**Background**

Workshops that cast silicone, polyurethane and epoxy stir air into every mix, and the bubbles spoil the casting. They need a vacuum degassing chamber: a bench-top pot that takes the mixing bucket and is emptied by the rotary-vane pump they already own. We expect to sell 300 a year.

**Goals**

- Take a bucket 340 mm across and 270 mm high, weighing up to 25 kg, set in and lifted out from above.
- Let the operator watch the whole surface of the mix and read the vacuum to 5 kPa.
- Reach 10 mbar within 3 minutes with a pump of 100 L/min.
- Hold the vacuum with the pump shut off, losing no more than 50 mbar in 10 minutes.
- Let the operator check rising foam with one hand while the pump runs. Controls need no more than 20 N, stay where they are set and survive a 100 N push.
- Works cost no more than 300 euros.

**Constraints**

- Full vacuum inside, 101 kPa outside, about ten cycles a working day. No metal part may be stressed beyond 60% of its yield strength.
- It must never be able to hold pressure above atmospheric.
- Pump line and air inlet are hoses of 16 mm bore.
- It stands on a bench 550 mm deep, with nothing but the hoses reaching past the bench's ends.
- One person carries it: no more than 18 kg.
- Indoors at 15 to 35 °C, unheated, in resin vapour. Solvents and styrene resins are not used in it.
- The maker is a sheet-metal and machining shop. It has no press for drawing vessels, and only one welder trained for vacuum-tight work, whose hours are the bottleneck.

# The design

**What the atmosphere does to a pot this size**

The bucket sets the inside. A bore of 385 mm leaves 22 mm all round it, and 306 mm from floor to rim leaves room for its handle. That makes 35.6 L.

At full vacuum the lid is pressed down over the seal's 404 mm circle with 0.101 × π × 202² = 13 kN, about 10 N per millimetre of rim. The floor is pushed up with nearly as much. These two forces size the pot; the 25 kg bucket hardly counts.

**A lid that only lies there**

The operator has to see the whole surface. A steel lid with a window hides part of it, so the lid itself is clear. Toughened glass 15 mm thick would weigh 6.1 kg and can shatter if dropped. Cast acrylic 25 mm thick weighs 4.8 kg. As a disc resting on its edge it is stressed to 1.26 × 0.101 × (202/25)² = 8 MPa, and I want to stay under 10. At 20 mm it would reach 13 MPa. Acrylic suits this use because the pot is unheated and solvents are excluded.

Hinges and clamps are the obvious alternative. With 13 kN on the lid they add nothing to the seal, they cost money, and they would let the pot hold pressure. The lid therefore lies loose, 455 mm across, and can be 14 mm off centre and still cover the gasket. It has no holes or grooves to start cracks, only chamfered edges. It is routed from sheet, whose cast faces serve as the sealing face and the window.

**Sealing on a rim, not on an edge**

On the bare 2.5 mm wall the lid's load would press at 4.3 MPa and cut the rubber. A steel ring 17.5 mm wide and 5.5 mm thick lies on the wall's end, so the load passes in bearing. It is rolled from flat bar and faced after welding, when the pot has finished distorting.

A moulded silicone gasket caps the ring. Its flat band, about 17 mm wide, carries 0.6 MPa. A 0.5 mm bead makes the first seal under a hand's push, and a lip hooks 5 mm under the ring, so the gasket stays on when the lid is lifted. An O-ring would need a groove that collects resin.

**Steel pot: mass against stress**

Stainless steel would need no paint, but the cost aim speaks against it; powder-coated mild steel is good enough for rough vacuum. With no drawing press, the shell is laser-cut, rolled and butt-welded, and the floor is a plain disc.

Buckling does not set the 2.5 mm wall: 2.6 × 210,000 × (2.5/390)^2.5 ÷ (300/390) gives 2.3 MPa, or 23 bar. The floor does. A flat disc bulges inwards and bends the wall beside its weld. A dished floor would be lighter, but the bucket would need a grid and the pot a foot.

At 6 mm I estimate 80 MPa in the floor and 165 MPa in the wall beside the weld. A 4 mm floor saves 1.9 kg but drives that wall towards 235 MPa. An 8 mm floor relieves it and adds 1.9 kg. I draw 6 mm and roll the wall from the stronger S355. That leaves the chamber over 18 kg, so this choice stays open until the buyer has answered on the mass.

**One port for two hoses**

Pump and air inlet each need a valve. Two ports with valves pointing forwards would reach 497 mm from the back of the lid before the hoses begin to bend, on a 550 mm bench, and would cost our one welder another port. Instead a brass tee screws into a single boss, with a valve on each side, pump on the left and vent on the right. The hoses leave sideways, and the manifold is 208 mm long. Its axis stands 43 mm off the wall, so a finished valve with its 31 mm high lever can be screwed round without striking the pot.

The gauge has its own boss above, because on the tee it would show the pressure in moving air. Both bosses are turned from weldable steel and tapped after welding. The tee is investment-cast, which at this volume avoids cutting a T from solid brass.

**Valves that seal without line pressure**

A catalogue mini ball valve is the cheap option, but many rely on line pressure to push the ball onto its seat. Here the atmosphere gives at most 0.101 × π/4 × 12.3² = 12 N. I make the valve instead, with a PTFE seat on each side of the ball and an O-ring behind each seat, squeezed 23%. I estimate 100 N on each seat, and the O-rings follow the PTFE as it creeps and wears.

The same load holds the lever where it is set. Friction is about 2 × 100 N × 0.1 × 8.25 mm = 0.16 N m, or 7 N at the lever's 22.5 mm reach. A lug under the lever runs in a curved slot in the body and stops it after a quarter turn.

The narrowest bore is 10 mm. At 100 L/min the air moves through it at 21 m/s, so the valve barely slows the pump. Bodies and barbs are turned from brass hexagon bar, which brings the spanner flats with it. Ball, stem and retainer are also turned brass. The lever is moulded in glass-filled nylon.

**Bought parts**

The 63 mm Bourdon gauge, two reducing bushes, all O-rings, the PTFE thrust washers and the lever screws are bought.

**Order of assembly**

1. Weld shell, bosses, floor and rim, with the sealing welds on the vacuum side. Face the rim, tap, leak-test and coat.
2. Build each valve through its hose port: inner seat, stem from inside, ball, then retainer with the outer seat. Add stem O-ring, washer, lever and screw.
3. Screw in the tee with anaerobic sealant until it lies level. Its collar stays 5 mm clear of the boss, so it can stop at any angle.
4. Fit bushes, valves, barbs and gauge.
5. Work the gasket over the rim and lay on the lid.

**Check against the brief**

- Bucket: met. It has 22 mm all round, 19 mm where the two bosses stand inside, and over 30 mm above it even with lid and floor bent inwards. Its 25 kg is small beside the 12 kN on the floor.
- View and reading: met, with a clear lid and a mark every 5 kPa.
- 10 mbar in 3 minutes: to be tested. 35.6/100 × ln(1013/10) gives 1.6 minutes without losses or vapour.
- Holding vacuum: to be tested on every pot; 50 mbar is one mark on the gauge.
- Foam control: met; a quarter turn of the vent lever lets air in. Its 10 mm bore passes about 78.5 mm² × 0.2 = 16 L/s into a vacuum, against the pump's 1.7.
- 20 N and staying set: to be tested. Seat friction needs 7 N, and the stem's O-ring adds to it.
- 100 N push: the lug bears 300 N at 50 MPa. The tee's sealed thread must also hold 7.4 N m of twist; to be tested.
- 60% of yield: met by estimate. The floor's 80 MPa stays under the 0.6 × 235 = 141 MPa that S235 allows. The wall beside its weld reaches about 165 MPa, 24 too many for S235, so the shell is rolled from S355 sheet. That allows 0.6 × 355 = 213 MPa at the same mass, for a slightly higher price.
- No overpressure: met but for the lid's own weight; it lifts at 47 N/(π × 202²), about 4 mbar.
- Hoses of 16 mm: met, on ridges 17 mm across.
- Bench: met. The depth is 497 mm over lid and levers, and the manifold is narrower than the lid.
- 18 kg: missed. Steel 13.8, lid 4.8 and fittings 0.9 make 19.5 kg. The loose lid can be carried separately. That leaves 14.7 kg for the pot: will the buyer accept two trips?
- Ten cycles a day: to be tested, above all at the floor's weld.
- Temperature and vapour: to be tested. Alcohol and solvents craze the lid, so it is washed in soapy water and replaced when crazed.
- 300 euros: not costed. Mild steel, the flat floor and the loose lid serve it; making our own valves works against it.
- Shop limits: met for the press, with no drawn vessel. Not shown for the welder: the hours for seam, floor, rim and two bosses, 300 times a year, must be worked out before release.

design.py (build123d, millimetres) builds the pieces and their assembly, and ends with product, the parts list, where each made piece names the folder of its shop programs. Its other words: bodies: what moves as one, the first standing still; joins: how the copies of a body hold; joints: a tree, each at 0 in the pose drawn; holds_by: the pair that keeps a setting, or hand, or load; lifts_off: kept on by its weight, or free to be pulled out; stops: copies that meet at the end of a range; order: each copy with the way it comes from, and how far; show: about six seconds of the product at work; carries: the load of its use; yearly: how many are made in a year; spec: the ratings, loads, sizes and flows of such a product; fills: oil, gas, sand, potting or vacuum in a vessel, not drawn.

FILE: design.py
"""Vacuum degassing chamber, 35 L: a welded pot, a loose acrylic lid, a gauge, and a pump and a vent valve on a tee."""
from math import degrees

from build123d import *


# Pipe threads. Tee, bushes, valves and gauge have taper males in sealing sockets (ISO 7-1, R in Rp). They come tight clear of
# their shoulders, so they can be turned upright, and anaerobic sealant seals and locks them there; drawn plain
G12, G12_PITCH, G12_CORE, RP12_CORE = 20.955, 1.814, 19, 18.65  # 1/2 inch; barbs and retainers are parallel (ISO 228, G)
G38, G38_PITCH = 16.662, 1.337  # 3/8 inch
G14, G14_PITCH, RP14_CORE = 13.157, 1.337, 11.5  # 1/4 inch
MALE_12, MALE_38 = (G12, 1.4, 18, 3), (G38, 1.2, 14.5, 2)  # thread, lead-in, and the relief's diameter and width
UNDERCUT_D, UNDERCUT_W = 21.2, 3  # the blind 1/2 inch threads run out into it at full depth
BREAK = 0.5  # on edges that a hand meets
HEX_CHAMFER = 1.2  # along the axis, at the corners of a hexagon

# Pot
POT_R, POT_H = 385 / 2, 312  # takes a container 304 high anywhere on its floor
WALL = 2.5  # at full vacuum 165 MPa beside the bottom's weld; it buckles at 23 bar
BOTTOM_T = 6  # at full vacuum 80 MPa and 1.1 of lift in the middle
RIM_R, RIM_T, RIM_CHAMFER = 210, 5.5, 1
SHELL_R, SHELL_H = POT_R + WALL, POT_H - BOTTOM_T - RIM_T
WELD_GAP = 0.2
MANIFOLD_Y, MANIFOLD_Z = -238, 180
GAUGE_Y, GAUGE_Z = -209, 240
MANIFOLD_BOSS_D, GAUGE_BOSS_D = 30, 24  # tapped Rp1/2 and Rp1/4, which have the basic sizes of G
BOSS_H, SPIGOT_H, BOSS_STEP = 9, 6, 1.5
PORTS = [(z - BOTTOM_T, d / 2 - BOSS_STEP + WELD_GAP) for z, d in ((MANIFOLD_Z, MANIFOLD_BOSS_D), (GAUGE_Z, GAUGE_BOSS_D))]

# Gasket and lid
GASKET_R, GASKET_IN_R, GASKET_H, GASKET_ROUND = 212.5, 194, 15.5, 1.5
GASKET_TOP, LIP_W, LIP_T = 3, 5, 1.5
BEAD_R, BEAD_W, BEAD_H = 202, 1.2, 0.5  # makes the first seal under a hand's push; the vacuum flattens it
LID_D, LID_T, LID_CHAMFER = 455, 25, 1  # 8 MPa at full vacuum
LID_Z = POT_H + GASKET_TOP  # drawn pulled down on the bead; when vented it lies about 0.5 higher

# Tee: the run along X, the branch along Y
TEE_HALF, WAIST_D = 34, 21
SOCKET_D, SOCKET_FROM = 26, 18
SOCKET_FLOOR = 19.5  # Rp1/2, deeper than a bush can go
NECK_D, COLLAR_D, COLLAR_TO = 20, 28, 29
TEE_BORE, BRANCH_BORE, BRANCH_TO = 14, 13, 45  # R1/2
PAD_L, PAD_W, PAD_H, CAST_ROUND = 16, 9, 22, 1.2

# Reducing bush: the origin under its hexagon
BUSH_X, BUSH_AF, BUSH_HEX = 35, 24, 4
BUSH_MALE = 13.5

# Valve: the origin in the ball's centre, X toward the barb, Z along the stem
VALVE_X, VALVE_AF, HEX_FROM, HEX_TO = 52, 25, -10.5, 24.5
FLAT_Z = VALVE_AF / 2
MALE_END, FLOW_D = -22.5, 10  # R3/8
CHAMBER_D, CHAMBER_TO = 17, 5  # the retainer stops on the step at its mouth
BALL_D, BALL_L, SLOT_W, SLOT_Z, VENT_D = 16.5, 12.8, 3, 5.8, 2  # shut 11 degrees before the stop
SEAT_D, SEAT_BORE, SEAT_FACE, SEAT_BACK = 16.9, 10.5, 5.5, 8.3
SEAT_RING, SEAT_STEP, SEAT_FLOOR = (13, 1.5), 7.35, 8.5  # bore and cord; squeezed 23% between step and floor
RETAINER_TO, NOSE_D, KEY_AF, KEY_PILOT = 13.5, 18.6, 10.1, 10.3  # for a 10 mm key
STEM_BORE, LEVER_AF, STEM_TOP, FIT = 6.5, 5, 19, 0.05
STEM_D, STEM_AF = STEM_BORE - FIT, LEVER_AF - FIT
TONGUE_W, TONGUE_Z = SLOT_W - 2 * FIT, 6
FLANGE_D, FLANGE_Z, RECESS_D, RECESS_Z = 8.5, 8.3, 9, 9
STEM_RING, GLAND_D, GLAND_H, GLAND_LEAD = (STEM_BORE, 1), 8, 1.3, 0.2  # above the stem's bearing; squeezed 22%
WASHER_BORE, WASHER_D, WASHER_T, END_FLOAT = 6.6, 12, 0.5, 0.1
BARB_RING, MOUTH_D, MOUTH_FROM = (18, 2), 21.5, 21  # squeezed 22% in the plain bore before the thread
RING_LEAD, RING_LEAD_H = 0.4, 0.7  # 30 degree lead-in for that O-ring
SCREW_D, SCREW_PITCH, SCREW_L = 3, 0.5, 8
SCREW_Z, SCREW_CLEAR, TAP_DEPTH = 22, 3.4, 6
STOP_R, STOP_W, STOP_DEPTH = 7.5, 3, 2.5
TURN = 90  # a quarter turn clockwise shuts
LUG_ARC, LUG_H = 24, 2.9  # 50 MPa with 100 N on the lever
STOP_ARC = TURN + LUG_ARC
STOP_OPEN = 180 + STOP_ARC / 2

# Lever, in the valve's frame
HUB_D, HUB_H, HUB_Z = 18.5, 3.5, FLAT_Z + WASHER_T + END_FLOAT
BLADE_T, BLADE_Z, BLADE_ROUND = 8.4, HUB_Z + HUB_H, 1.5
REACH, TAIL, TIP_Z, TAIL_Z = 22.5, 8.5, 31, 28
CONE_D, CONE_H, WELL_D = 12, 9, 6
POCKETS, POCKET_W = [(5, 20.3, 27), (-6.8, -4.8, 24)], 4  # from, to and top of each core
DRAFT, LUG_PLAY = 1, 0.2

# Barb for hose of 16 bore: the origin under its hexagon
BARB_AF, BARB_HEX, BARB_TO = 22, 5.5, 27
RIDGE_D, ROOT_D, TIP_D = 17, 15.5, 15
RIDGES, RIDGE_FROM, RIDGE_PITCH, RIDGE_LAND, ROOT_W = 4, 10, 3.8, 0.3, 1
RIDGE_BACKS = [RIDGE_FROM + k * RIDGE_PITCH for k in range(RIDGES)]
BARB_MALE, BARB_BORE = 11.5, 11  # G1/2
PILOT_L, GROOVE_D, GROOVE_W = 1.2, 18.4, 2.8
BARB_STUD = (*MALE_12[:2], GROOVE_D, GROOVE_W)
BARB_X = RETAINER_TO + BARB_MALE

# Gauge: the origin where its thread meets its square, Z toward the viewer
GAUGE_D, CASE_WALL, BEZEL_H = 63, 1, 4
CASE_R = GAUGE_D / 2 - BREAK
CASE_Z, DIAL_Z, GAUGE_FRONT = 15, 39, 45
GAUGE_SQUARE, GAUGE_MALE, GAUGE_BORE = 14, 13, 4
MOVEMENT_D, ARBOR_D, ARBOR_L = 30, 1.5, 8
DIAL_T, SCALE_R, ZERO_AT, SWEEP = 0.8, 28, -45, 270
TICKS, TICK_DEPTH = [(21, 3, 0.4), (6, 5, 0.8)], 0.3  # count, length and width: every 5 and every 20 kPa
DIAL_SCREWS, DIAL_SCREW_D, DIAL_SCREW_L = [(-4.5, -11), (4.5, -11)], 1.6, 4
POINTER = [(-13, 2.8), (-5, 1.2), (27, 0.35)]  # place and half width
POINTER_Z, POINTER_T, POINTER_HUB = 1.5, 0.6, 6
PIN_AT, PIN_D, PIN_H = (22, -1), 1, 2.5  # the pointer's rest

UP = (Align.CENTER, Align.CENTER, Align.MIN)
DOWN = (Align.CENTER, Align.CENTER, Align.MAX)


def male_end(tip, shoulder, diameter, lead_in, relief_d, relief_w):
    """Outline (along, radius) of a male thread from its tip to its shoulder."""
    way = 1 if shoulder > tip else -1
    relief = shoulder - way * relief_w
    return [(tip, diameter / 2 - lead_in), (tip + way * lead_in, diameter / 2), (relief, diameter / 2),
            (relief, relief_d / 2), (shoulder, relief_d / 2)]


def hex_ends(start, end, flats):
    """Outline that chamfers a hexagon's corners at both ends."""
    face, corner = flats / 2 - 0.2, flats / 2 + 2
    return [(start, face), (start + HEX_CHAMFER, corner), (end - HEX_CHAMFER, corner), (end, face)]


def barb_tail():
    """Outline of the ridged tail from the hexagon to the tip."""
    root, crest = ROOT_D / 2, RIDGE_D / 2
    outline = [(BARB_HEX, root)]
    for x in RIDGE_BACKS:
        outline += [(x - ROOT_W, root), (x, root), (x, crest), (x + RIDGE_LAND, crest)]
    return outline + [(BARB_TO, TIP_D / 2)]


def make_shell():
    with BuildPart() as shell:
        with BuildSketch():
            Circle(SHELL_R)
            Circle(POT_R, mode=Mode.SUBTRACT)
        extrude(amount=SHELL_H)
        with BuildSketch(Plane.XZ):
            for z, radius in PORTS:
                with Locations((0, z)):
                    Circle(radius)
        extrude(amount=RIM_R, mode=Mode.SUBTRACT)
    return shell.part


def make_bottom():
    """A flat floor; the shell stands on it."""
    with BuildPart() as bottom:
        Cylinder(SHELL_R, BOTTOM_T, align=UP)
    return bottom.part


def make_rim():
    """Lies on the shell's end, flush with its bore, so the lid's load passes in bearing."""
    with BuildPart() as rim:
        Cylinder(RIM_R, RIM_T, align=UP)
        chamfer(rim.edges().filter_by(GeomType.CIRCLE), RIM_CHAMFER)
        with Locations((0, 0, RIM_T)):
            CounterSinkHole(POT_R, POT_R + RIM_CHAMFER, counter_sink_angle=90)
    return rim.part


def make_boss(outside, thread):
    """A weld socket: its shoulder lies on the wall at z = 0, its spigot passes through."""
    with BuildPart() as boss:
        Cylinder(outside / 2, BOSS_H, align=UP)
        chamfer(boss.edges().sort_by(Axis.Z)[-1], BREAK)
        Cylinder(outside / 2 - BOSS_STEP, SPIGOT_H, align=DOWN)
        with Locations((0, 0, BOSS_H)):
            CounterSinkHole(thread / 2, thread / 2 + BREAK, counter_sink_angle=90)
    return boss.part


def make_manifold_boss():
    return make_boss(MANIFOLD_BOSS_D, G12)


def make_gauge_boss():
    return make_boss(GAUGE_BOSS_D, G14)


def make_gasket():
    """Held by its lip, which hooks under the rim; z = 0 lies on the rim's top."""
    lip, foot = RIM_R - LIP_W, GASKET_TOP - GASKET_H
    with BuildPart() as gasket:
        with BuildSketch(Plane.XZ) as section:
            Polygon((GASKET_IN_R, 0), (RIM_R, 0), (RIM_R, -RIM_T), (lip, -RIM_T), (lip, -RIM_T - LIP_T), (RIM_R, foot),
                    (GASKET_R, foot), (GASKET_R, GASKET_TOP), (GASKET_IN_R, GASKET_TOP), align=None)
            fillet(section.vertices().group_by(Axis.X)[-1], GASKET_ROUND)
            with Locations((BEAD_R, GASKET_TOP)):
                Trapezoid(BEAD_W, BEAD_H, 50, align=(Align.CENTER, Align.MIN))
        revolve(axis=Axis.Z)
    return gasket.part


def make_lid():
    with BuildPart() as lid:
        Cylinder(LID_D / 2, LID_T, align=UP)
        chamfer(lid.edges().filter_by(GeomType.CIRCLE), LID_CHAMFER)
    return lid.part


def tee_outside(stock=0):
    """The tee before it is bored, with stock on the faces that are turned."""
    with BuildPart() as tee:
        with BuildSketch(Plane.YZ.offset(SOCKET_FROM)):
            Circle(SOCKET_D / 2 + stock)
        extrude(amount=TEE_HALF - SOCKET_FROM + stock)
        mirror(about=Plane.YZ)
        Cylinder(WAIST_D / 2, 2 * SOCKET_FROM, rotation=(0, 90, 0))
        with BuildSketch(Plane.ZX):
            Circle(NECK_D / 2)
        extrude(amount=SOCKET_FROM)
        for diameter, end in ((COLLAR_D, COLLAR_TO), (G12, BRANCH_TO)):
            with BuildSketch(Plane.ZX.offset(SOCKET_FROM)):
                Circle(diameter / 2 + stock)
            extrude(amount=end - SOCKET_FROM + stock)
        necks = tee.edges().filter_by(GeomType.CIRCLE).filter_by(lambda edge: edge.radius < SOCKET_D / 2 - 1)
        fillet(necks.filter_by(lambda edge: round(edge.arc_center.length) == SOCKET_FROM), CAST_ROUND)
        with BuildSketch():
            RectangleRounded(PAD_L, PAD_W, CAST_ROUND)
        extrude(amount=PAD_H / 2, both=True)
    return tee.part


def make_tee():
    _, lead_in, relief_d, relief_w = MALE_12
    with BuildPart() as tee:
        add(tee_outside())
        ends = tee.faces().sort_by(Axis.X)
        chamfer(ends[0].edges() + ends[-1].edges(), BREAK)
        chamfer(tee.faces().sort_by(Axis.Y)[-1].edges(), lead_in)
        with BuildSketch(Plane.ZX.offset(COLLAR_TO)):  # thread relief
            Circle(COLLAR_D / 2)
            Circle(relief_d / 2, mode=Mode.SUBTRACT)
        extrude(amount=relief_w, mode=Mode.SUBTRACT)
        floors = [side.offset(SOCKET_FLOOR) for side in (Plane.YZ, Plane.ZY)]
        with Locations(*floors):
            Cylinder(G12 / 2, TEE_HALF, align=UP, mode=Mode.SUBTRACT)
            Cylinder(UNDERCUT_D / 2, UNDERCUT_W, align=UP, mode=Mode.SUBTRACT)
            Hole(TEE_BORE / 2, SOCKET_FLOOR)
        with Locations(Plane.ZX.offset(BRANCH_TO)):
            Hole(BRANCH_BORE / 2, BRANCH_TO)
    return tee.part


def make_bush():
    with BuildPart() as bush:
        with BuildSketch(Plane.YZ.offset(-BUSH_MALE)):
            RegularPolygon(BUSH_AF / 2, 6, major_radius=False)
        extrude(amount=BUSH_MALE + BUSH_HEX)
        with BuildSketch():
            Polygon((-BUSH_MALE, G38 / 2), (-BUSH_MALE, G12 / 2), (0, G12 / 2), *hex_ends(0, BUSH_HEX, BUSH_AF),
                    (BUSH_HEX, G38 / 2 + BREAK), (BUSH_HEX - BREAK, G38 / 2), align=None)
        revolve(axis=Axis.X, mode=Mode.INTERSECT)
    return bush.part


def make_valve_body():
    with BuildPart() as body:
        with BuildSketch(Plane.YZ.offset(MALE_END)):
            RegularPolygon(FLAT_Z, 6, major_radius=False)
        extrude(amount=HEX_TO - MALE_END)
        with BuildSketch():
            Polygon(*male_end(MALE_END, HEX_FROM, *MALE_38), *hex_ends(HEX_FROM, HEX_TO, VALVE_AF),
                    (HEX_TO, 0), (MALE_END, 0), align=None)
        revolve(axis=Axis.X, mode=Mode.INTERSECT)
        with Locations(Plane.YZ.offset(HEX_TO)):
            CounterBoreHole(FLOW_D / 2, CHAMBER_D / 2, HEX_TO + SEAT_FLOOR)
            CounterBoreHole(G12 / 2, MOUTH_D / 2, HEX_TO - MOUTH_FROM, HEX_TO - CHAMBER_TO)
            Cone(MOUTH_D / 2, MOUTH_D / 2 + RING_LEAD, RING_LEAD_H, align=DOWN, mode=Mode.SUBTRACT)
        with Locations(Plane.YZ.offset(CHAMBER_TO)):
            Cylinder(UNDERCUT_D / 2, UNDERCUT_W, align=UP, mode=Mode.SUBTRACT)
        with Locations((0, 0, FLAT_Z)):
            CounterBoreHole(STEM_BORE / 2, GLAND_D / 2, GLAND_H, FLAT_Z)
            Cone(GLAND_D / 2, GLAND_D / 2 + GLAND_LEAD, GLAND_LEAD, align=DOWN, mode=Mode.SUBTRACT)
        Cylinder(RECESS_D / 2, RECESS_Z, align=UP, mode=Mode.SUBTRACT)  # the stem's flange bears here
        with BuildSketch(Plane.XY.offset(FLAT_Z)):  # the ends of this slot stop the lever's lug
            with BuildLine(mode=Mode.PRIVATE):
                track = CenterArc((0, 0), STOP_R, STOP_OPEN - STOP_ARC, STOP_ARC)
            SlotArc(track, STOP_W)
        extrude(amount=-STOP_DEPTH, mode=Mode.SUBTRACT)
    return body.part


def make_ball():
    with BuildPart() as ball:
        Sphere(BALL_D / 2, rotation=(0, 90, 0))
        Box(BALL_L, 2 * BALL_D, 2 * BALL_D, mode=Mode.INTERSECT)
        with Locations(Plane.YZ):
            Hole(FLOW_D / 2)
        with Locations((0, 0, SLOT_Z)):  # across the bore, so that the shut ball floats onto either seat
            Box(SLOT_W, BALL_D, BALL_D, align=UP, mode=Mode.SUBTRACT)
        Cylinder(VENT_D / 2, BALL_D, align=UP, mode=Mode.SUBTRACT)  # lets the room round the open ball be pumped out
    return ball.part


def make_seat():
    """Floats on the O-ring round its spigot, which seals behind it and presses it on the ball with about 100 N,
    also once it has crept or worn: 3 MPa on the PTFE, and 0.16 N m of friction from both seats to hold the lever."""
    with BuildPart() as seat:
        for diameter, end in ((SEAT_D, SEAT_STEP), (SEAT_RING[0], SEAT_BACK)):
            with BuildSketch(Plane.YZ.offset(SEAT_FACE)):
                Circle(diameter / 2)
                Circle(SEAT_BORE / 2, mode=Mode.SUBTRACT)
            extrude(amount=end - SEAT_FACE)
        Sphere(BALL_D / 2, rotation=(0, 90, 0), mode=Mode.SUBTRACT)
    return seat.part


def make_retainer():
    """Screwed home on the body's step, which sets the squeeze behind both seats; the barb's tip then locks it."""
    with BuildPart() as retainer:
        with BuildSketch(Plane.YZ.offset(CHAMBER_TO)):
            Circle(G12 / 2)
        extrude(amount=RETAINER_TO - CHAMBER_TO)
        chamfer(retainer.edges().sort_by(Axis.X)[0], (G12 - NOSE_D) / 2)
        with Locations(Plane.ZY):  # pocket for the outer seat
            Hole(CHAMBER_D / 2, SEAT_FLOOR)
        with BuildSketch(Plane.YZ):
            RegularPolygon(KEY_AF / 2, 6, major_radius=False)
            Circle(KEY_PILOT / 2)
        extrude(amount=RETAINER_TO, mode=Mode.SUBTRACT)
    return retainer.part


def make_stem():
    """Put in from inside the body, so that it can't blow out."""
    with BuildPart() as stem:
        with Locations((0, 0, TONGUE_Z)):
            Cylinder(FLANGE_D / 2, RECESS_Z - TONGUE_Z, align=UP)
            Cylinder(STEM_D / 2, STEM_TOP - TONGUE_Z, align=UP)
        chamfer(stem.edges().sort_by(Axis.Z)[-1], BREAK)
        for across, turn, start, end in ((TONGUE_W, 90, TONGUE_Z, FLANGE_Z), (STEM_AF, 0, HUB_Z, STEM_TOP)):  # tongue; lever's flats
            with BuildSketch(Plane.XY.offset(start)):
                Circle(FLANGE_D)
                Rectangle(3 * FLANGE_D, across, turn, mode=Mode.SUBTRACT)
            extrude(amount=end - start, mode=Mode.SUBTRACT)
        with Locations((0, 0, STEM_TOP)):
            Hole(SCREW_D / 2, TAP_DEPTH)
    return stem.part


def lever_hollows():
    """Cored from below: the socket for the stem's flats, and two pockets in the blade."""
    with BuildPart() as hollows:
        with BuildSketch(Plane.XY.offset(HUB_Z)):
            Circle(STEM_BORE / 2)
            Rectangle(HUB_D, LEVER_AF, mode=Mode.INTERSECT)
        extrude(amount=STEM_TOP - HUB_Z)
        for start, end, top in POCKETS:
            with BuildSketch(Plane.XY.offset(HUB_Z)):
                with Locations(((start + end) / 2, 0)):
                    RectangleRounded(end - start, POCKET_W, BLADE_ROUND / 2)
            extrude(amount=top - HUB_Z, taper=DRAFT)
    return hollows.part


def make_lever():
    parting = Plane.XY.offset(BLADE_Z)
    past = degrees(LUG_PLAY / 2 / STOP_R)  # the lug has half as much play at its ends as at its sides
    with BuildPart() as lever:
        with BuildSketch(parting):
            with Locations(((REACH - TAIL) / 2, 0)):
                RectangleRounded(REACH + TAIL, BLADE_T, BLADE_ROUND)
        extrude(amount=TIP_Z - BLADE_Z, taper=DRAFT)
        split(bisect_by=Plane((REACH, 0, TIP_Z), z_dir=(TAIL_Z - TIP_Z, 0, REACH + TAIL)), keep=Keep.BOTTOM)
        fillet(lever.faces().sort_by(Axis.Z)[-1].edges(), BREAK)
        with Locations(parting):
            Cone(CONE_D / 2, BLADE_T / 2 - BREAK, CONE_H, align=UP)
        with BuildSketch(parting):
            Circle(HUB_D / 2)
        extrude(amount=-HUB_H, taper=DRAFT)
        with BuildSketch(Plane.XY.offset(HUB_Z)):  # stop lug
            with BuildLine(mode=Mode.PRIVATE):
                lug = CenterArc((0, 0), STOP_R, STOP_OPEN - LUG_ARC - past, LUG_ARC + 2 * past)
            SlotArc(lug, STOP_W - 2 * LUG_PLAY)
        extrude(amount=LUG_H, dir=(0, 0, -1))
        add(lever_hollows(), mode=Mode.SUBTRACT)
        with BuildSketch(Plane.XY.offset(SCREW_Z)):  # well for the screw's head
            Circle(WELL_D / 2)
        extrude(amount=TIP_Z - SCREW_Z, taper=-DRAFT / 2, mode=Mode.SUBTRACT)
        Cylinder(SCREW_CLEAR / 2, TIP_Z, align=UP, mode=Mode.SUBTRACT)
    return lever.part


def make_barb():
    """Screwed in until its tip meets the retainer, the hexagon standing clear; the O-ring in its groove seals in the valve's mouth."""
    with BuildPart() as barb:
        with BuildSketch(Plane.YZ.offset(-BARB_MALE)):
            RegularPolygon(BARB_AF / 2, 6, major_radius=False)
        extrude(amount=BARB_MALE + BARB_TO)
        with BuildSketch():
            Polygon(*male_end(-BARB_MALE, -PILOT_L, *BARB_STUD), (-PILOT_L, G12 / 2), (0, G12 / 2),
                    *hex_ends(0, BARB_HEX, BARB_AF), *barb_tail(), (BARB_TO, BARB_BORE / 2), (-BARB_MALE, BARB_BORE / 2), align=None)
        revolve(axis=Axis.X, mode=Mode.INTERSECT)
    return barb.part


def o_ring(bore, cord):
    with BuildPart() as ring:
        Torus((bore + cord) / 2, cord / 2)
    return ring.part


def make_o_ring():
    return o_ring(*STEM_RING)


def make_seat_o_ring():
    return o_ring(*SEAT_RING)


def make_barb_o_ring():
    return o_ring(*BARB_RING)


def make_thrust_washer():
    """Shuts the gland and holds the stem against vacuum. With the stem's flange it takes the hand's tilt, so the bore only centres."""
    with BuildPart() as washer:
        Cylinder(WASHER_D / 2, WASHER_T, align=UP)
        Hole(WASHER_BORE / 2)
    return washer.part


def pan_screw(diameter, length, head_d, head_h):
    with BuildPart() as screw:
        Cylinder(head_d / 2, head_h, align=UP)
        fillet(screw.edges().sort_by(Axis.Z)[-1], head_h / 2)
        Cylinder(diameter / 2, length, align=DOWN)
        with BuildSketch(Plane.XY.offset(head_h)):
            Rectangle(diameter, diameter / 4)
            Rectangle(diameter / 4, diameter)
        extrude(amount=-head_h / 2, mode=Mode.SUBTRACT)
    return screw.part


def make_lever_screw():
    return pan_screw(SCREW_D, SCREW_L, 5.6, 2.4)


def make_dial_screw():
    return pan_screw(DIAL_SCREW_D, DIAL_SCREW_L, 3.2, 1)


def make_gauge_socket():
    with BuildPart() as socket:
        Cylinder(G14 / 2, GAUGE_MALE, align=DOWN)
        Box(GAUGE_SQUARE, GAUGE_SQUARE, CASE_Z + CASE_WALL, align=UP)
        with BuildSketch(Plane.XY.offset(CASE_Z + CASE_WALL)):
            Circle(MOVEMENT_D / 2)
        extrude(amount=DIAL_Z - DIAL_T - CASE_Z - CASE_WALL)
        Cylinder(GAUGE_BORE / 2, GAUGE_MALE, align=DOWN, mode=Mode.SUBTRACT)
        with Locations(Plane.XY.offset(DIAL_Z)):
            Hole(ARBOR_D / 2 + 0.03, ARBOR_L)
            with Locations(*DIAL_SCREWS):
                Hole(DIAL_SCREW_D / 2, DIAL_SCREW_L + 1)
    return socket.part


def make_gauge_case():
    with BuildPart() as case:
        with Locations((0, 0, CASE_Z)):
            Cylinder(CASE_R, GAUGE_FRONT - CASE_WALL - CASE_Z, align=UP)
        fillet(case.edges().sort_by(Axis.Z)[0], 2)
        offset(amount=-CASE_WALL, openings=case.faces().sort_by(Axis.Z)[-1])
        Box(GAUGE_SQUARE, GAUGE_SQUARE, DIAL_Z, align=UP, mode=Mode.SUBTRACT)
    return case.part


def make_gauge_dial():
    """Zero at the lower right, -100 kPa at the lower left."""
    with BuildPart() as dial:
        Cylinder(CASE_R - CASE_WALL, DIAL_T, align=DOWN)
        Hole(ARBOR_D)
        with Locations(*DIAL_SCREWS):
            Hole(DIAL_SCREW_D / 2)
        with BuildSketch():
            for count, length, width in TICKS:
                with PolarLocations(SCALE_R, count, ZERO_AT, SWEEP, endpoint=True):
                    Rectangle(length, width, align=(Align.MAX, Align.CENTER))
        extrude(amount=-TICK_DEPTH, mode=Mode.SUBTRACT)
        with Locations(Rot(Z=ZERO_AT) * Pos(*PIN_AT)):
            Cylinder(PIN_D / 2, PIN_H, align=UP)
    return dial.part


def make_gauge_pointer():
    with BuildPart() as pointer:
        with BuildSketch(Plane.XY.offset(POINTER_Z)):
            Polygon(*[(x, -y) for x, y in POINTER], *POINTER[::-1], align=None)
            Circle(POINTER_HUB / 2)
        extrude(amount=POINTER_T)
        with Locations((0, 0, PIN_H)):
            Cylinder(ARBOR_D / 2, PIN_H + ARBOR_L, align=DOWN)
    return pointer.part


def make_gauge_window():
    with BuildPart() as window:
        Cylinder(GAUGE_D / 2, BEZEL_H, align=DOWN)
        fillet(window.edges().sort_by(Axis.Z)[-1], CASE_WALL)
        with Locations((0, 0, -CASE_WALL)):
            Cylinder(CASE_R, BEZEL_H, align=DOWN, mode=Mode.SUBTRACT)
    return window.part


FRONT, BACK, ABOVE = (0, -1, 0), (0, 1, 0), (0, 0, 1)
SIDES = [(1, "pump", -1), (2, "vent", 1)]  # the valves: number, duty, way along X
VALVES = [Plane((way * VALVE_X, MANIFOLD_Y, MANIFOLD_Z), (way, 0, 0), FRONT).location for _, _, way in SIDES]
SEATS = [valve * Rot(Z=turn) for turn in (180, 0) for valve in VALVES]
GAUGE = Pos(0, GAUGE_Y, GAUGE_Z) * Rot(X=90)

if __name__ == "__main__":
    body, ball, seat, retainer, stem = make_valve_body(), make_ball(), make_seat(), make_retainer(), make_stem()
    ring, lever, screw, barb, dial_screw = make_o_ring(), make_lever(), make_lever_screw(), make_barb(), make_dial_screw()
    bush, seat_ring, barb_ring, washer = make_bush(), make_seat_o_ring(), make_barb_o_ring(), make_thrust_washer()
    assembly = Compound(children=[
        Pos(Z=BOTTOM_T) * make_shell(),  # Shell-1
        Location() * make_bottom(),  # Bottom-1
        Pos(Z=POT_H - RIM_T) * make_rim(),  # Rim-1
        Pos(0, -SHELL_R, MANIFOLD_Z) * Rot(X=90) * make_manifold_boss(),  # Manifold boss-1
        Pos(0, -SHELL_R, GAUGE_Z) * Rot(X=90) * make_gauge_boss(),  # Gauge boss-1
        Pos(Z=POT_H) * make_gasket(),  # Gasket-1
        Pos(Z=LID_Z) * make_lid(),  # Lid-1
        Pos(0, MANIFOLD_Y, MANIFOLD_Z) * make_tee(),  # Tee-1
        *[valve * Pos(X=BUSH_X - VALVE_X) * bush for valve in VALVES],  # Bush
        *[valve * body for valve in VALVES],  # Valve body
        *[valve * ball for valve in VALVES],  # Ball
        *[place * seat for place in SEATS],  # Seat
        *[place * Pos(X=(SEAT_STEP + SEAT_FLOOR) / 2) * Rot(Y=90) * seat_ring for place in SEATS],  # Seat O-ring
        *[valve * retainer for valve in VALVES],  # Retainer
        *[valve * stem for valve in VALVES],  # Stem
        *[valve * Pos(Z=FLAT_Z - GLAND_H / 2) * ring for valve in VALVES],  # O-ring
        *[valve * Pos(Z=FLAT_Z) * washer for valve in VALVES],  # Thrust washer
        *[valve * lever for valve in VALVES],  # Lever
        *[valve * Pos(Z=SCREW_Z) * screw for valve in VALVES],  # Lever screw
        *[valve * Pos(X=BARB_X) * barb for valve in VALVES],  # Barb
        *[valve * Pos(X=BARB_X - PILOT_L - GROOVE_W / 2) * Rot(Y=90) * barb_ring for valve in VALVES],  # Barb O-ring
        GAUGE * make_gauge_socket(),  # Gauge socket-1
        GAUGE * make_gauge_case(),  # Gauge case-1
        GAUGE * Pos(Z=DIAL_Z) * make_gauge_dial(),  # Gauge dial-1
        *[GAUGE * Pos(x, y, DIAL_Z) * dial_screw for x, y in DIAL_SCREWS],  # Dial screw
        GAUGE * Pos(Z=DIAL_Z) * Rot(Z=ZERO_AT) * make_gauge_pointer(),  # Gauge pointer-1
        GAUGE * Pos(Z=GAUGE_FRONT) * make_gauge_window(),  # Gauge window-1
    ])


def thread(male, axis, start, end, d=G12, pitch=G12_PITCH):
    return {"male": male, "d": d, "pitch": pitch, "from": list(axis.direction * start), "to": list(axis.direction * end)}


def made(folder, material, finish, *threads):
    return {"folder": folder, "material": material, "finish": finish, "threads": list(threads)}


def put(copy, way, travel):
    return {"put": [copy], "from": way, "travel": travel}


def valve_steps(n, duty, way):
    """A valve is built aside through its female port, then screwed into its bush and given its barb."""
    port, inward, sunk = (way, 0, 0), (-way, 0, 0), (TONGUE_Z + STEM_TOP) / 2
    ringed = [("inner seat", "Seat", n, inward), ("outer seat", "Seat", n + 2, port), ("barb", "Barb", n, inward)]
    return [
        *[{"group": f"{duty} {name}", "steps": [{"put": [f"{piece}-{k}"]}, put(f"{piece} O-ring-{k}", side, 15)]}
          for name, piece, k, side in ringed],
        {"group": f"{duty} retainer", "steps": [{"put": [f"Retainer-{n}"]}, put(f"@{duty} outer seat", inward, 10)]},
        {"group": f"{duty} valve", "steps": [
            {"put": [f"Valve body-{n}"]}, put(f"@{duty} inner seat", port, 40),
            {"put": [f"Stem-{n}"], "path": [[0, sunk, 0], [way * 40, 0, 0]]},
            {**put(f"Ball-{n}", port, 40), "turn": {"at": [way * VALVE_X, MANIFOLD_Y, MANIFOLD_Z], "axis": BACK, "angle": TURN}},
            put(f"@{duty} retainer", port, 25), put(f"O-ring-{n}", FRONT, 15), put(f"Thrust washer-{n}", FRONT, 15),
            put(f"Lever-{n}", FRONT, 15), put(f"Lever screw-{n}", FRONT, 25)]},
        put(f"Bush-{n}", port, 20), put(f"@{duty} valve", port, 20), put(f"@{duty} barb", port, 20)]


STEEL, BRASS, BLUE = "mild steel S235", "brass C360", "#14217f paint"  # the blue is a powder coat
GAUGE_UNIT = "Bourdon vacuum gauge 63 mm, -100 to 0 kPa, rear entry R1/4"
GAUGE_COPIES = ["Gauge socket-1", "Gauge case-1", "Gauge dial-1", "Dial screw-1", "Dial screw-2", "Gauge pointer-1", "Gauge window-1"]
POT_PORT = [0, -POT_R, MANIFOLD_Z]
PUMP_PORT, VENT_PORT = ([way * (VALVE_X + BARB_X + BARB_TO - 2), MANIFOLD_Y, MANIFOLD_Z] for _, _, way in SIDES)
SHUT = {"pump": TURN, "vent": TURN}

product = {
    "name": "Vacuum degassing chamber, 35 L",
    "yearly": 300,
    "pieces": {
        "Shell": made("shell", "mild steel S355", BLUE),  # S235 would pass 60% of its yield beside the bottom's weld
        "Bottom": made("bottom", STEEL, BLUE),
        "Rim": made("rim", STEEL, BLUE),
        "Manifold boss": made("manifold_boss", STEEL, BLUE, thread(False, Axis.Z, BOSS_H, -SPIGOT_H)),
        "Gauge boss": made("gauge_boss", STEEL, BLUE, thread(False, Axis.Z, BOSS_H, -SPIGOT_H, G14, G14_PITCH)),
        "Gasket": made("gasket", "silicone", "#dde1e8 plastic"),  # translucent white
        "Lid": made("lid", "acrylic", "clear"),
        "Tee": made("tee", "brass CC754S", "nickel", thread(True, Axis.Y, BRANCH_TO, COLLAR_TO + MALE_12[-1]),
                    *[thread(False, Axis.X, way * TEE_HALF, way * (SOCKET_FLOOR + UNDERCUT_W)) for _, _, way in SIDES]),
        "Valve body": made("valve_body", BRASS, "chrome", thread(True, Axis.X, MALE_END, HEX_FROM - MALE_38[-1], G38, G38_PITCH),
                           thread(False, Axis.X, MOUTH_FROM, CHAMBER_TO + UNDERCUT_W)),
        "Ball": made("ball", BRASS, "chrome"),
        "Seat": made("seat", "PTFE", "white plastic"),
        "Retainer": made("retainer", BRASS, "brass", thread(True, Axis.X, CHAMBER_TO, RETAINER_TO)),
        "Stem": made("stem", BRASS, "brass", thread(False, Axis.Z, STEM_TOP, STEM_TOP - TAP_DEPTH, SCREW_D, SCREW_PITCH)),
        "Lever": made("lever", "PA6-GF30", "black plastic"),
        "Barb": made("barb", BRASS, "nickel", thread(True, Axis.X, -BARB_MALE, -PILOT_L - GROOVE_W)),
        "Bush": {"bought": "reducing bush ISO 7-1 R1/2 x Rp3/8", "material": "brass", "finish": "nickel", "grams": 24,
                 "threads": [thread(True, Axis.X, 0, -BUSH_MALE), thread(False, Axis.X, BUSH_HEX, -BUSH_MALE, G38, G38_PITCH)]},
        **{name: {"bought": f"ORING {bore}x{cord}", "material": "rubber FKM"}
           for name, (bore, cord) in (("O-ring", STEM_RING), ("Seat O-ring", SEAT_RING), ("Barb O-ring", BARB_RING))},
        "Thrust washer": {"bought": f"PTFE washer {WASHER_BORE} x {WASHER_D} x {WASHER_T}", "material": "PTFE", "finish": "white plastic"},
        "Lever screw": {"bought": "ISO7045 M3x8", "finish": "blackened steel"},
        # One bought gauge, listed by its visible parts; the ticks of its dial are printed, drawn engraved
        "Gauge socket": {"bought": GAUGE_UNIT, "material": "brass", "finish": "brass", "grams": 70,
                         "threads": [thread(True, Axis.Z, 0, -GAUGE_MALE, G14, G14_PITCH)]},
        "Gauge case": {"bought": GAUGE_UNIT, "material": "steel", "finish": "black paint", "grams": 45},
        "Gauge dial": {"bought": GAUGE_UNIT, "material": "aluminium", "finish": "white paint", "inside": "black paint", "grams": 6},
        "Dial screw": {"bought": GAUGE_UNIT, "material": "steel", "finish": "zinc steel", "grams": 0.1},
        "Gauge pointer": {"bought": GAUGE_UNIT, "material": "aluminium", "finish": "black paint", "grams": 0.2},
        "Gauge window": {"bought": GAUGE_UNIT, "material": "PC", "finish": "clear", "grams": 5},
    },
    "bodies": {
        "pot": ["Shell-1"],
        "lid": ["Lid-1"],
        "pointer": ["Gauge pointer-1"],
        **{f"{duty} lever": [f"{piece}-{n}" for piece in ("Stem", "Ball", "Lever", "Lever screw")] for n, duty, _ in SIDES},
    },
    "joins": [
        # Unbroken TIG welds from the vacuum side: through the wall at rim and bottom, the bottom's with a 3 mm fillet and
        # ground flush outside; fillets round the bosses. The shell's own seam is a butt weld at the back
        *[[copy, "Shell-1", "weld"] for copy in ("Bottom-1", "Rim-1", "Manifold boss-1", "Gauge boss-1")],
        # Anaerobic sealant in these threads, which a spanner, key or driver can still undo
        ["Tee-1", "Manifold boss-1", "glue"], ["Gauge socket-1", "Gauge boss-1", "glue"],
        *[[f"Bush-{n}", "Tee-1", "glue"] for n, _, _ in SIDES],
        *[[f"{screwed}-{n}", f"{into}-{n}", "glue"] for n, _, _ in SIDES
          for screwed, into in (("Valve body", "Bush"), ("Retainer", "Valve body"), ("Lever screw", "Stem"))],
    ],
    "joints": [
        # The lid has no guide: it lies free on the gasket, and is centred and lifted right off by hand
        {"name": "lid", "type": "slide", "on": "pot", "moves": "lid", "at": [0, 0, LID_Z], "axis": ABOVE,
         "range": [0, 120], "lifts_off": True, "holds_by": "hand"},
        {"name": "reading", "type": "hinge", "on": "pot", "moves": "pointer", "at": list((GAUGE * Pos(Z=DIAL_Z)).position),
         "axis": FRONT, "range": [0, SWEEP], "holds_by": "load"},
        *[{"name": duty, "type": "hinge", "on": "pot", "moves": f"{duty} lever", "at": [way * VALVE_X, MANIFOLD_Y - RECESS_Z, MANIFOLD_Z],
           "axis": BACK, "range": [0, TURN], "holds_by": [f"Seat-{n + 2}", f"Ball-{n}"]} for n, duty, way in SIDES],
    ],
    "stops": [{"joint": duty, "at": at, "between": [f"Lever-{n}", f"Valve body-{n}"]} for n, duty, _ in SIDES for at in (0, TURN)],
    # Threaded pieces are screwed in along the straight moves given here
    "order": [
        {"put": ["Shell-1"]}, put("Manifold boss-1", FRONT, 20), put("Gauge boss-1", FRONT, 20),
        put("Bottom-1", (0, 0, -1), 20), put("Rim-1", ABOVE, 20),  # then the pot is faced, tapped and coated
        put("Tee-1", FRONT, 30),
        *[step for side in SIDES for step in valve_steps(*side)],
        {"put": GAUGE_COPIES, "from": FRONT, "travel": 80},
        put("Gasket-1", ABOVE, 30),  # its lip is worked over the rim by hand
        put("Lid-1", ABOVE, 40),
    ],
    "show": [
        {"move": {"vent": TURN}, "seconds": 0.7}, {"move": {"reading": SWEEP}, "seconds": 1.5},  # pump down
        {"move": {"pump": TURN}, "seconds": 0.7},  # hold
        {"move": {"vent": 0}, "seconds": 0.7}, {"move": {"reading": 0}, "seconds": 1},  # let air in
        {"move": {"lid": 100}, "seconds": 1}, {"move": {"lid": 0, "pump": 0}, "seconds": 1},
    ],
    "fills": [{"in": "Shell-1", "of": "vacuum", "litres": 35}],
    "carries": [{"on": ["Bottom-1"], "newtons": 250}],  # a full bucket of silicone
    "spec": {
        "size": [LID_D, None, LID_Z + LID_T], "grams": 18000, "range_c": [15, 35],
        "mbar": 0.02,
        "vacuum": ["Shell-1", "Bottom-1", "Rim-1", "Lid-1", "Gasket-1", "Manifold boss-1", "Gauge boss-1", "Gauge socket-1", "Tee-1",
                   "Bush-1", "Bush-2", "Retainer-1", "Barb-1", "Barb O-ring-1", "Seat-3", "Seat-4", "Seat O-ring-3", "Seat O-ring-4",
                   *[f"{piece}-{n}" for piece in ("Valve body", "Ball", "Seat", "Seat O-ring", "Stem", "O-ring") for n, _, _ in SIDES]],
        "meets": ["air", "resin vapour"],
        "mates": [["Manifold boss-1", "G1/2"], ["Gauge boss-1", "G1/4"], ["Barb-1", "hose barb 16"], ["Barb-2", "hose barb 16"]],
        "loads": [{"in": "Shell-1", "bar": -1}, {"on": "Lid-1", "newtons": 13000, "way": [0, 0, -1]}],
        "flows": [{"of": "air", "bar": -1, "in": start, "out": end, "open": {**SHUT, duty: 0}, "shut": SHUT, "bore": FLOW_D}
                  for duty, start, end in (("pump", POT_PORT, PUMP_PORT), ("vent", VENT_PORT, POT_PORT))],
    },
}
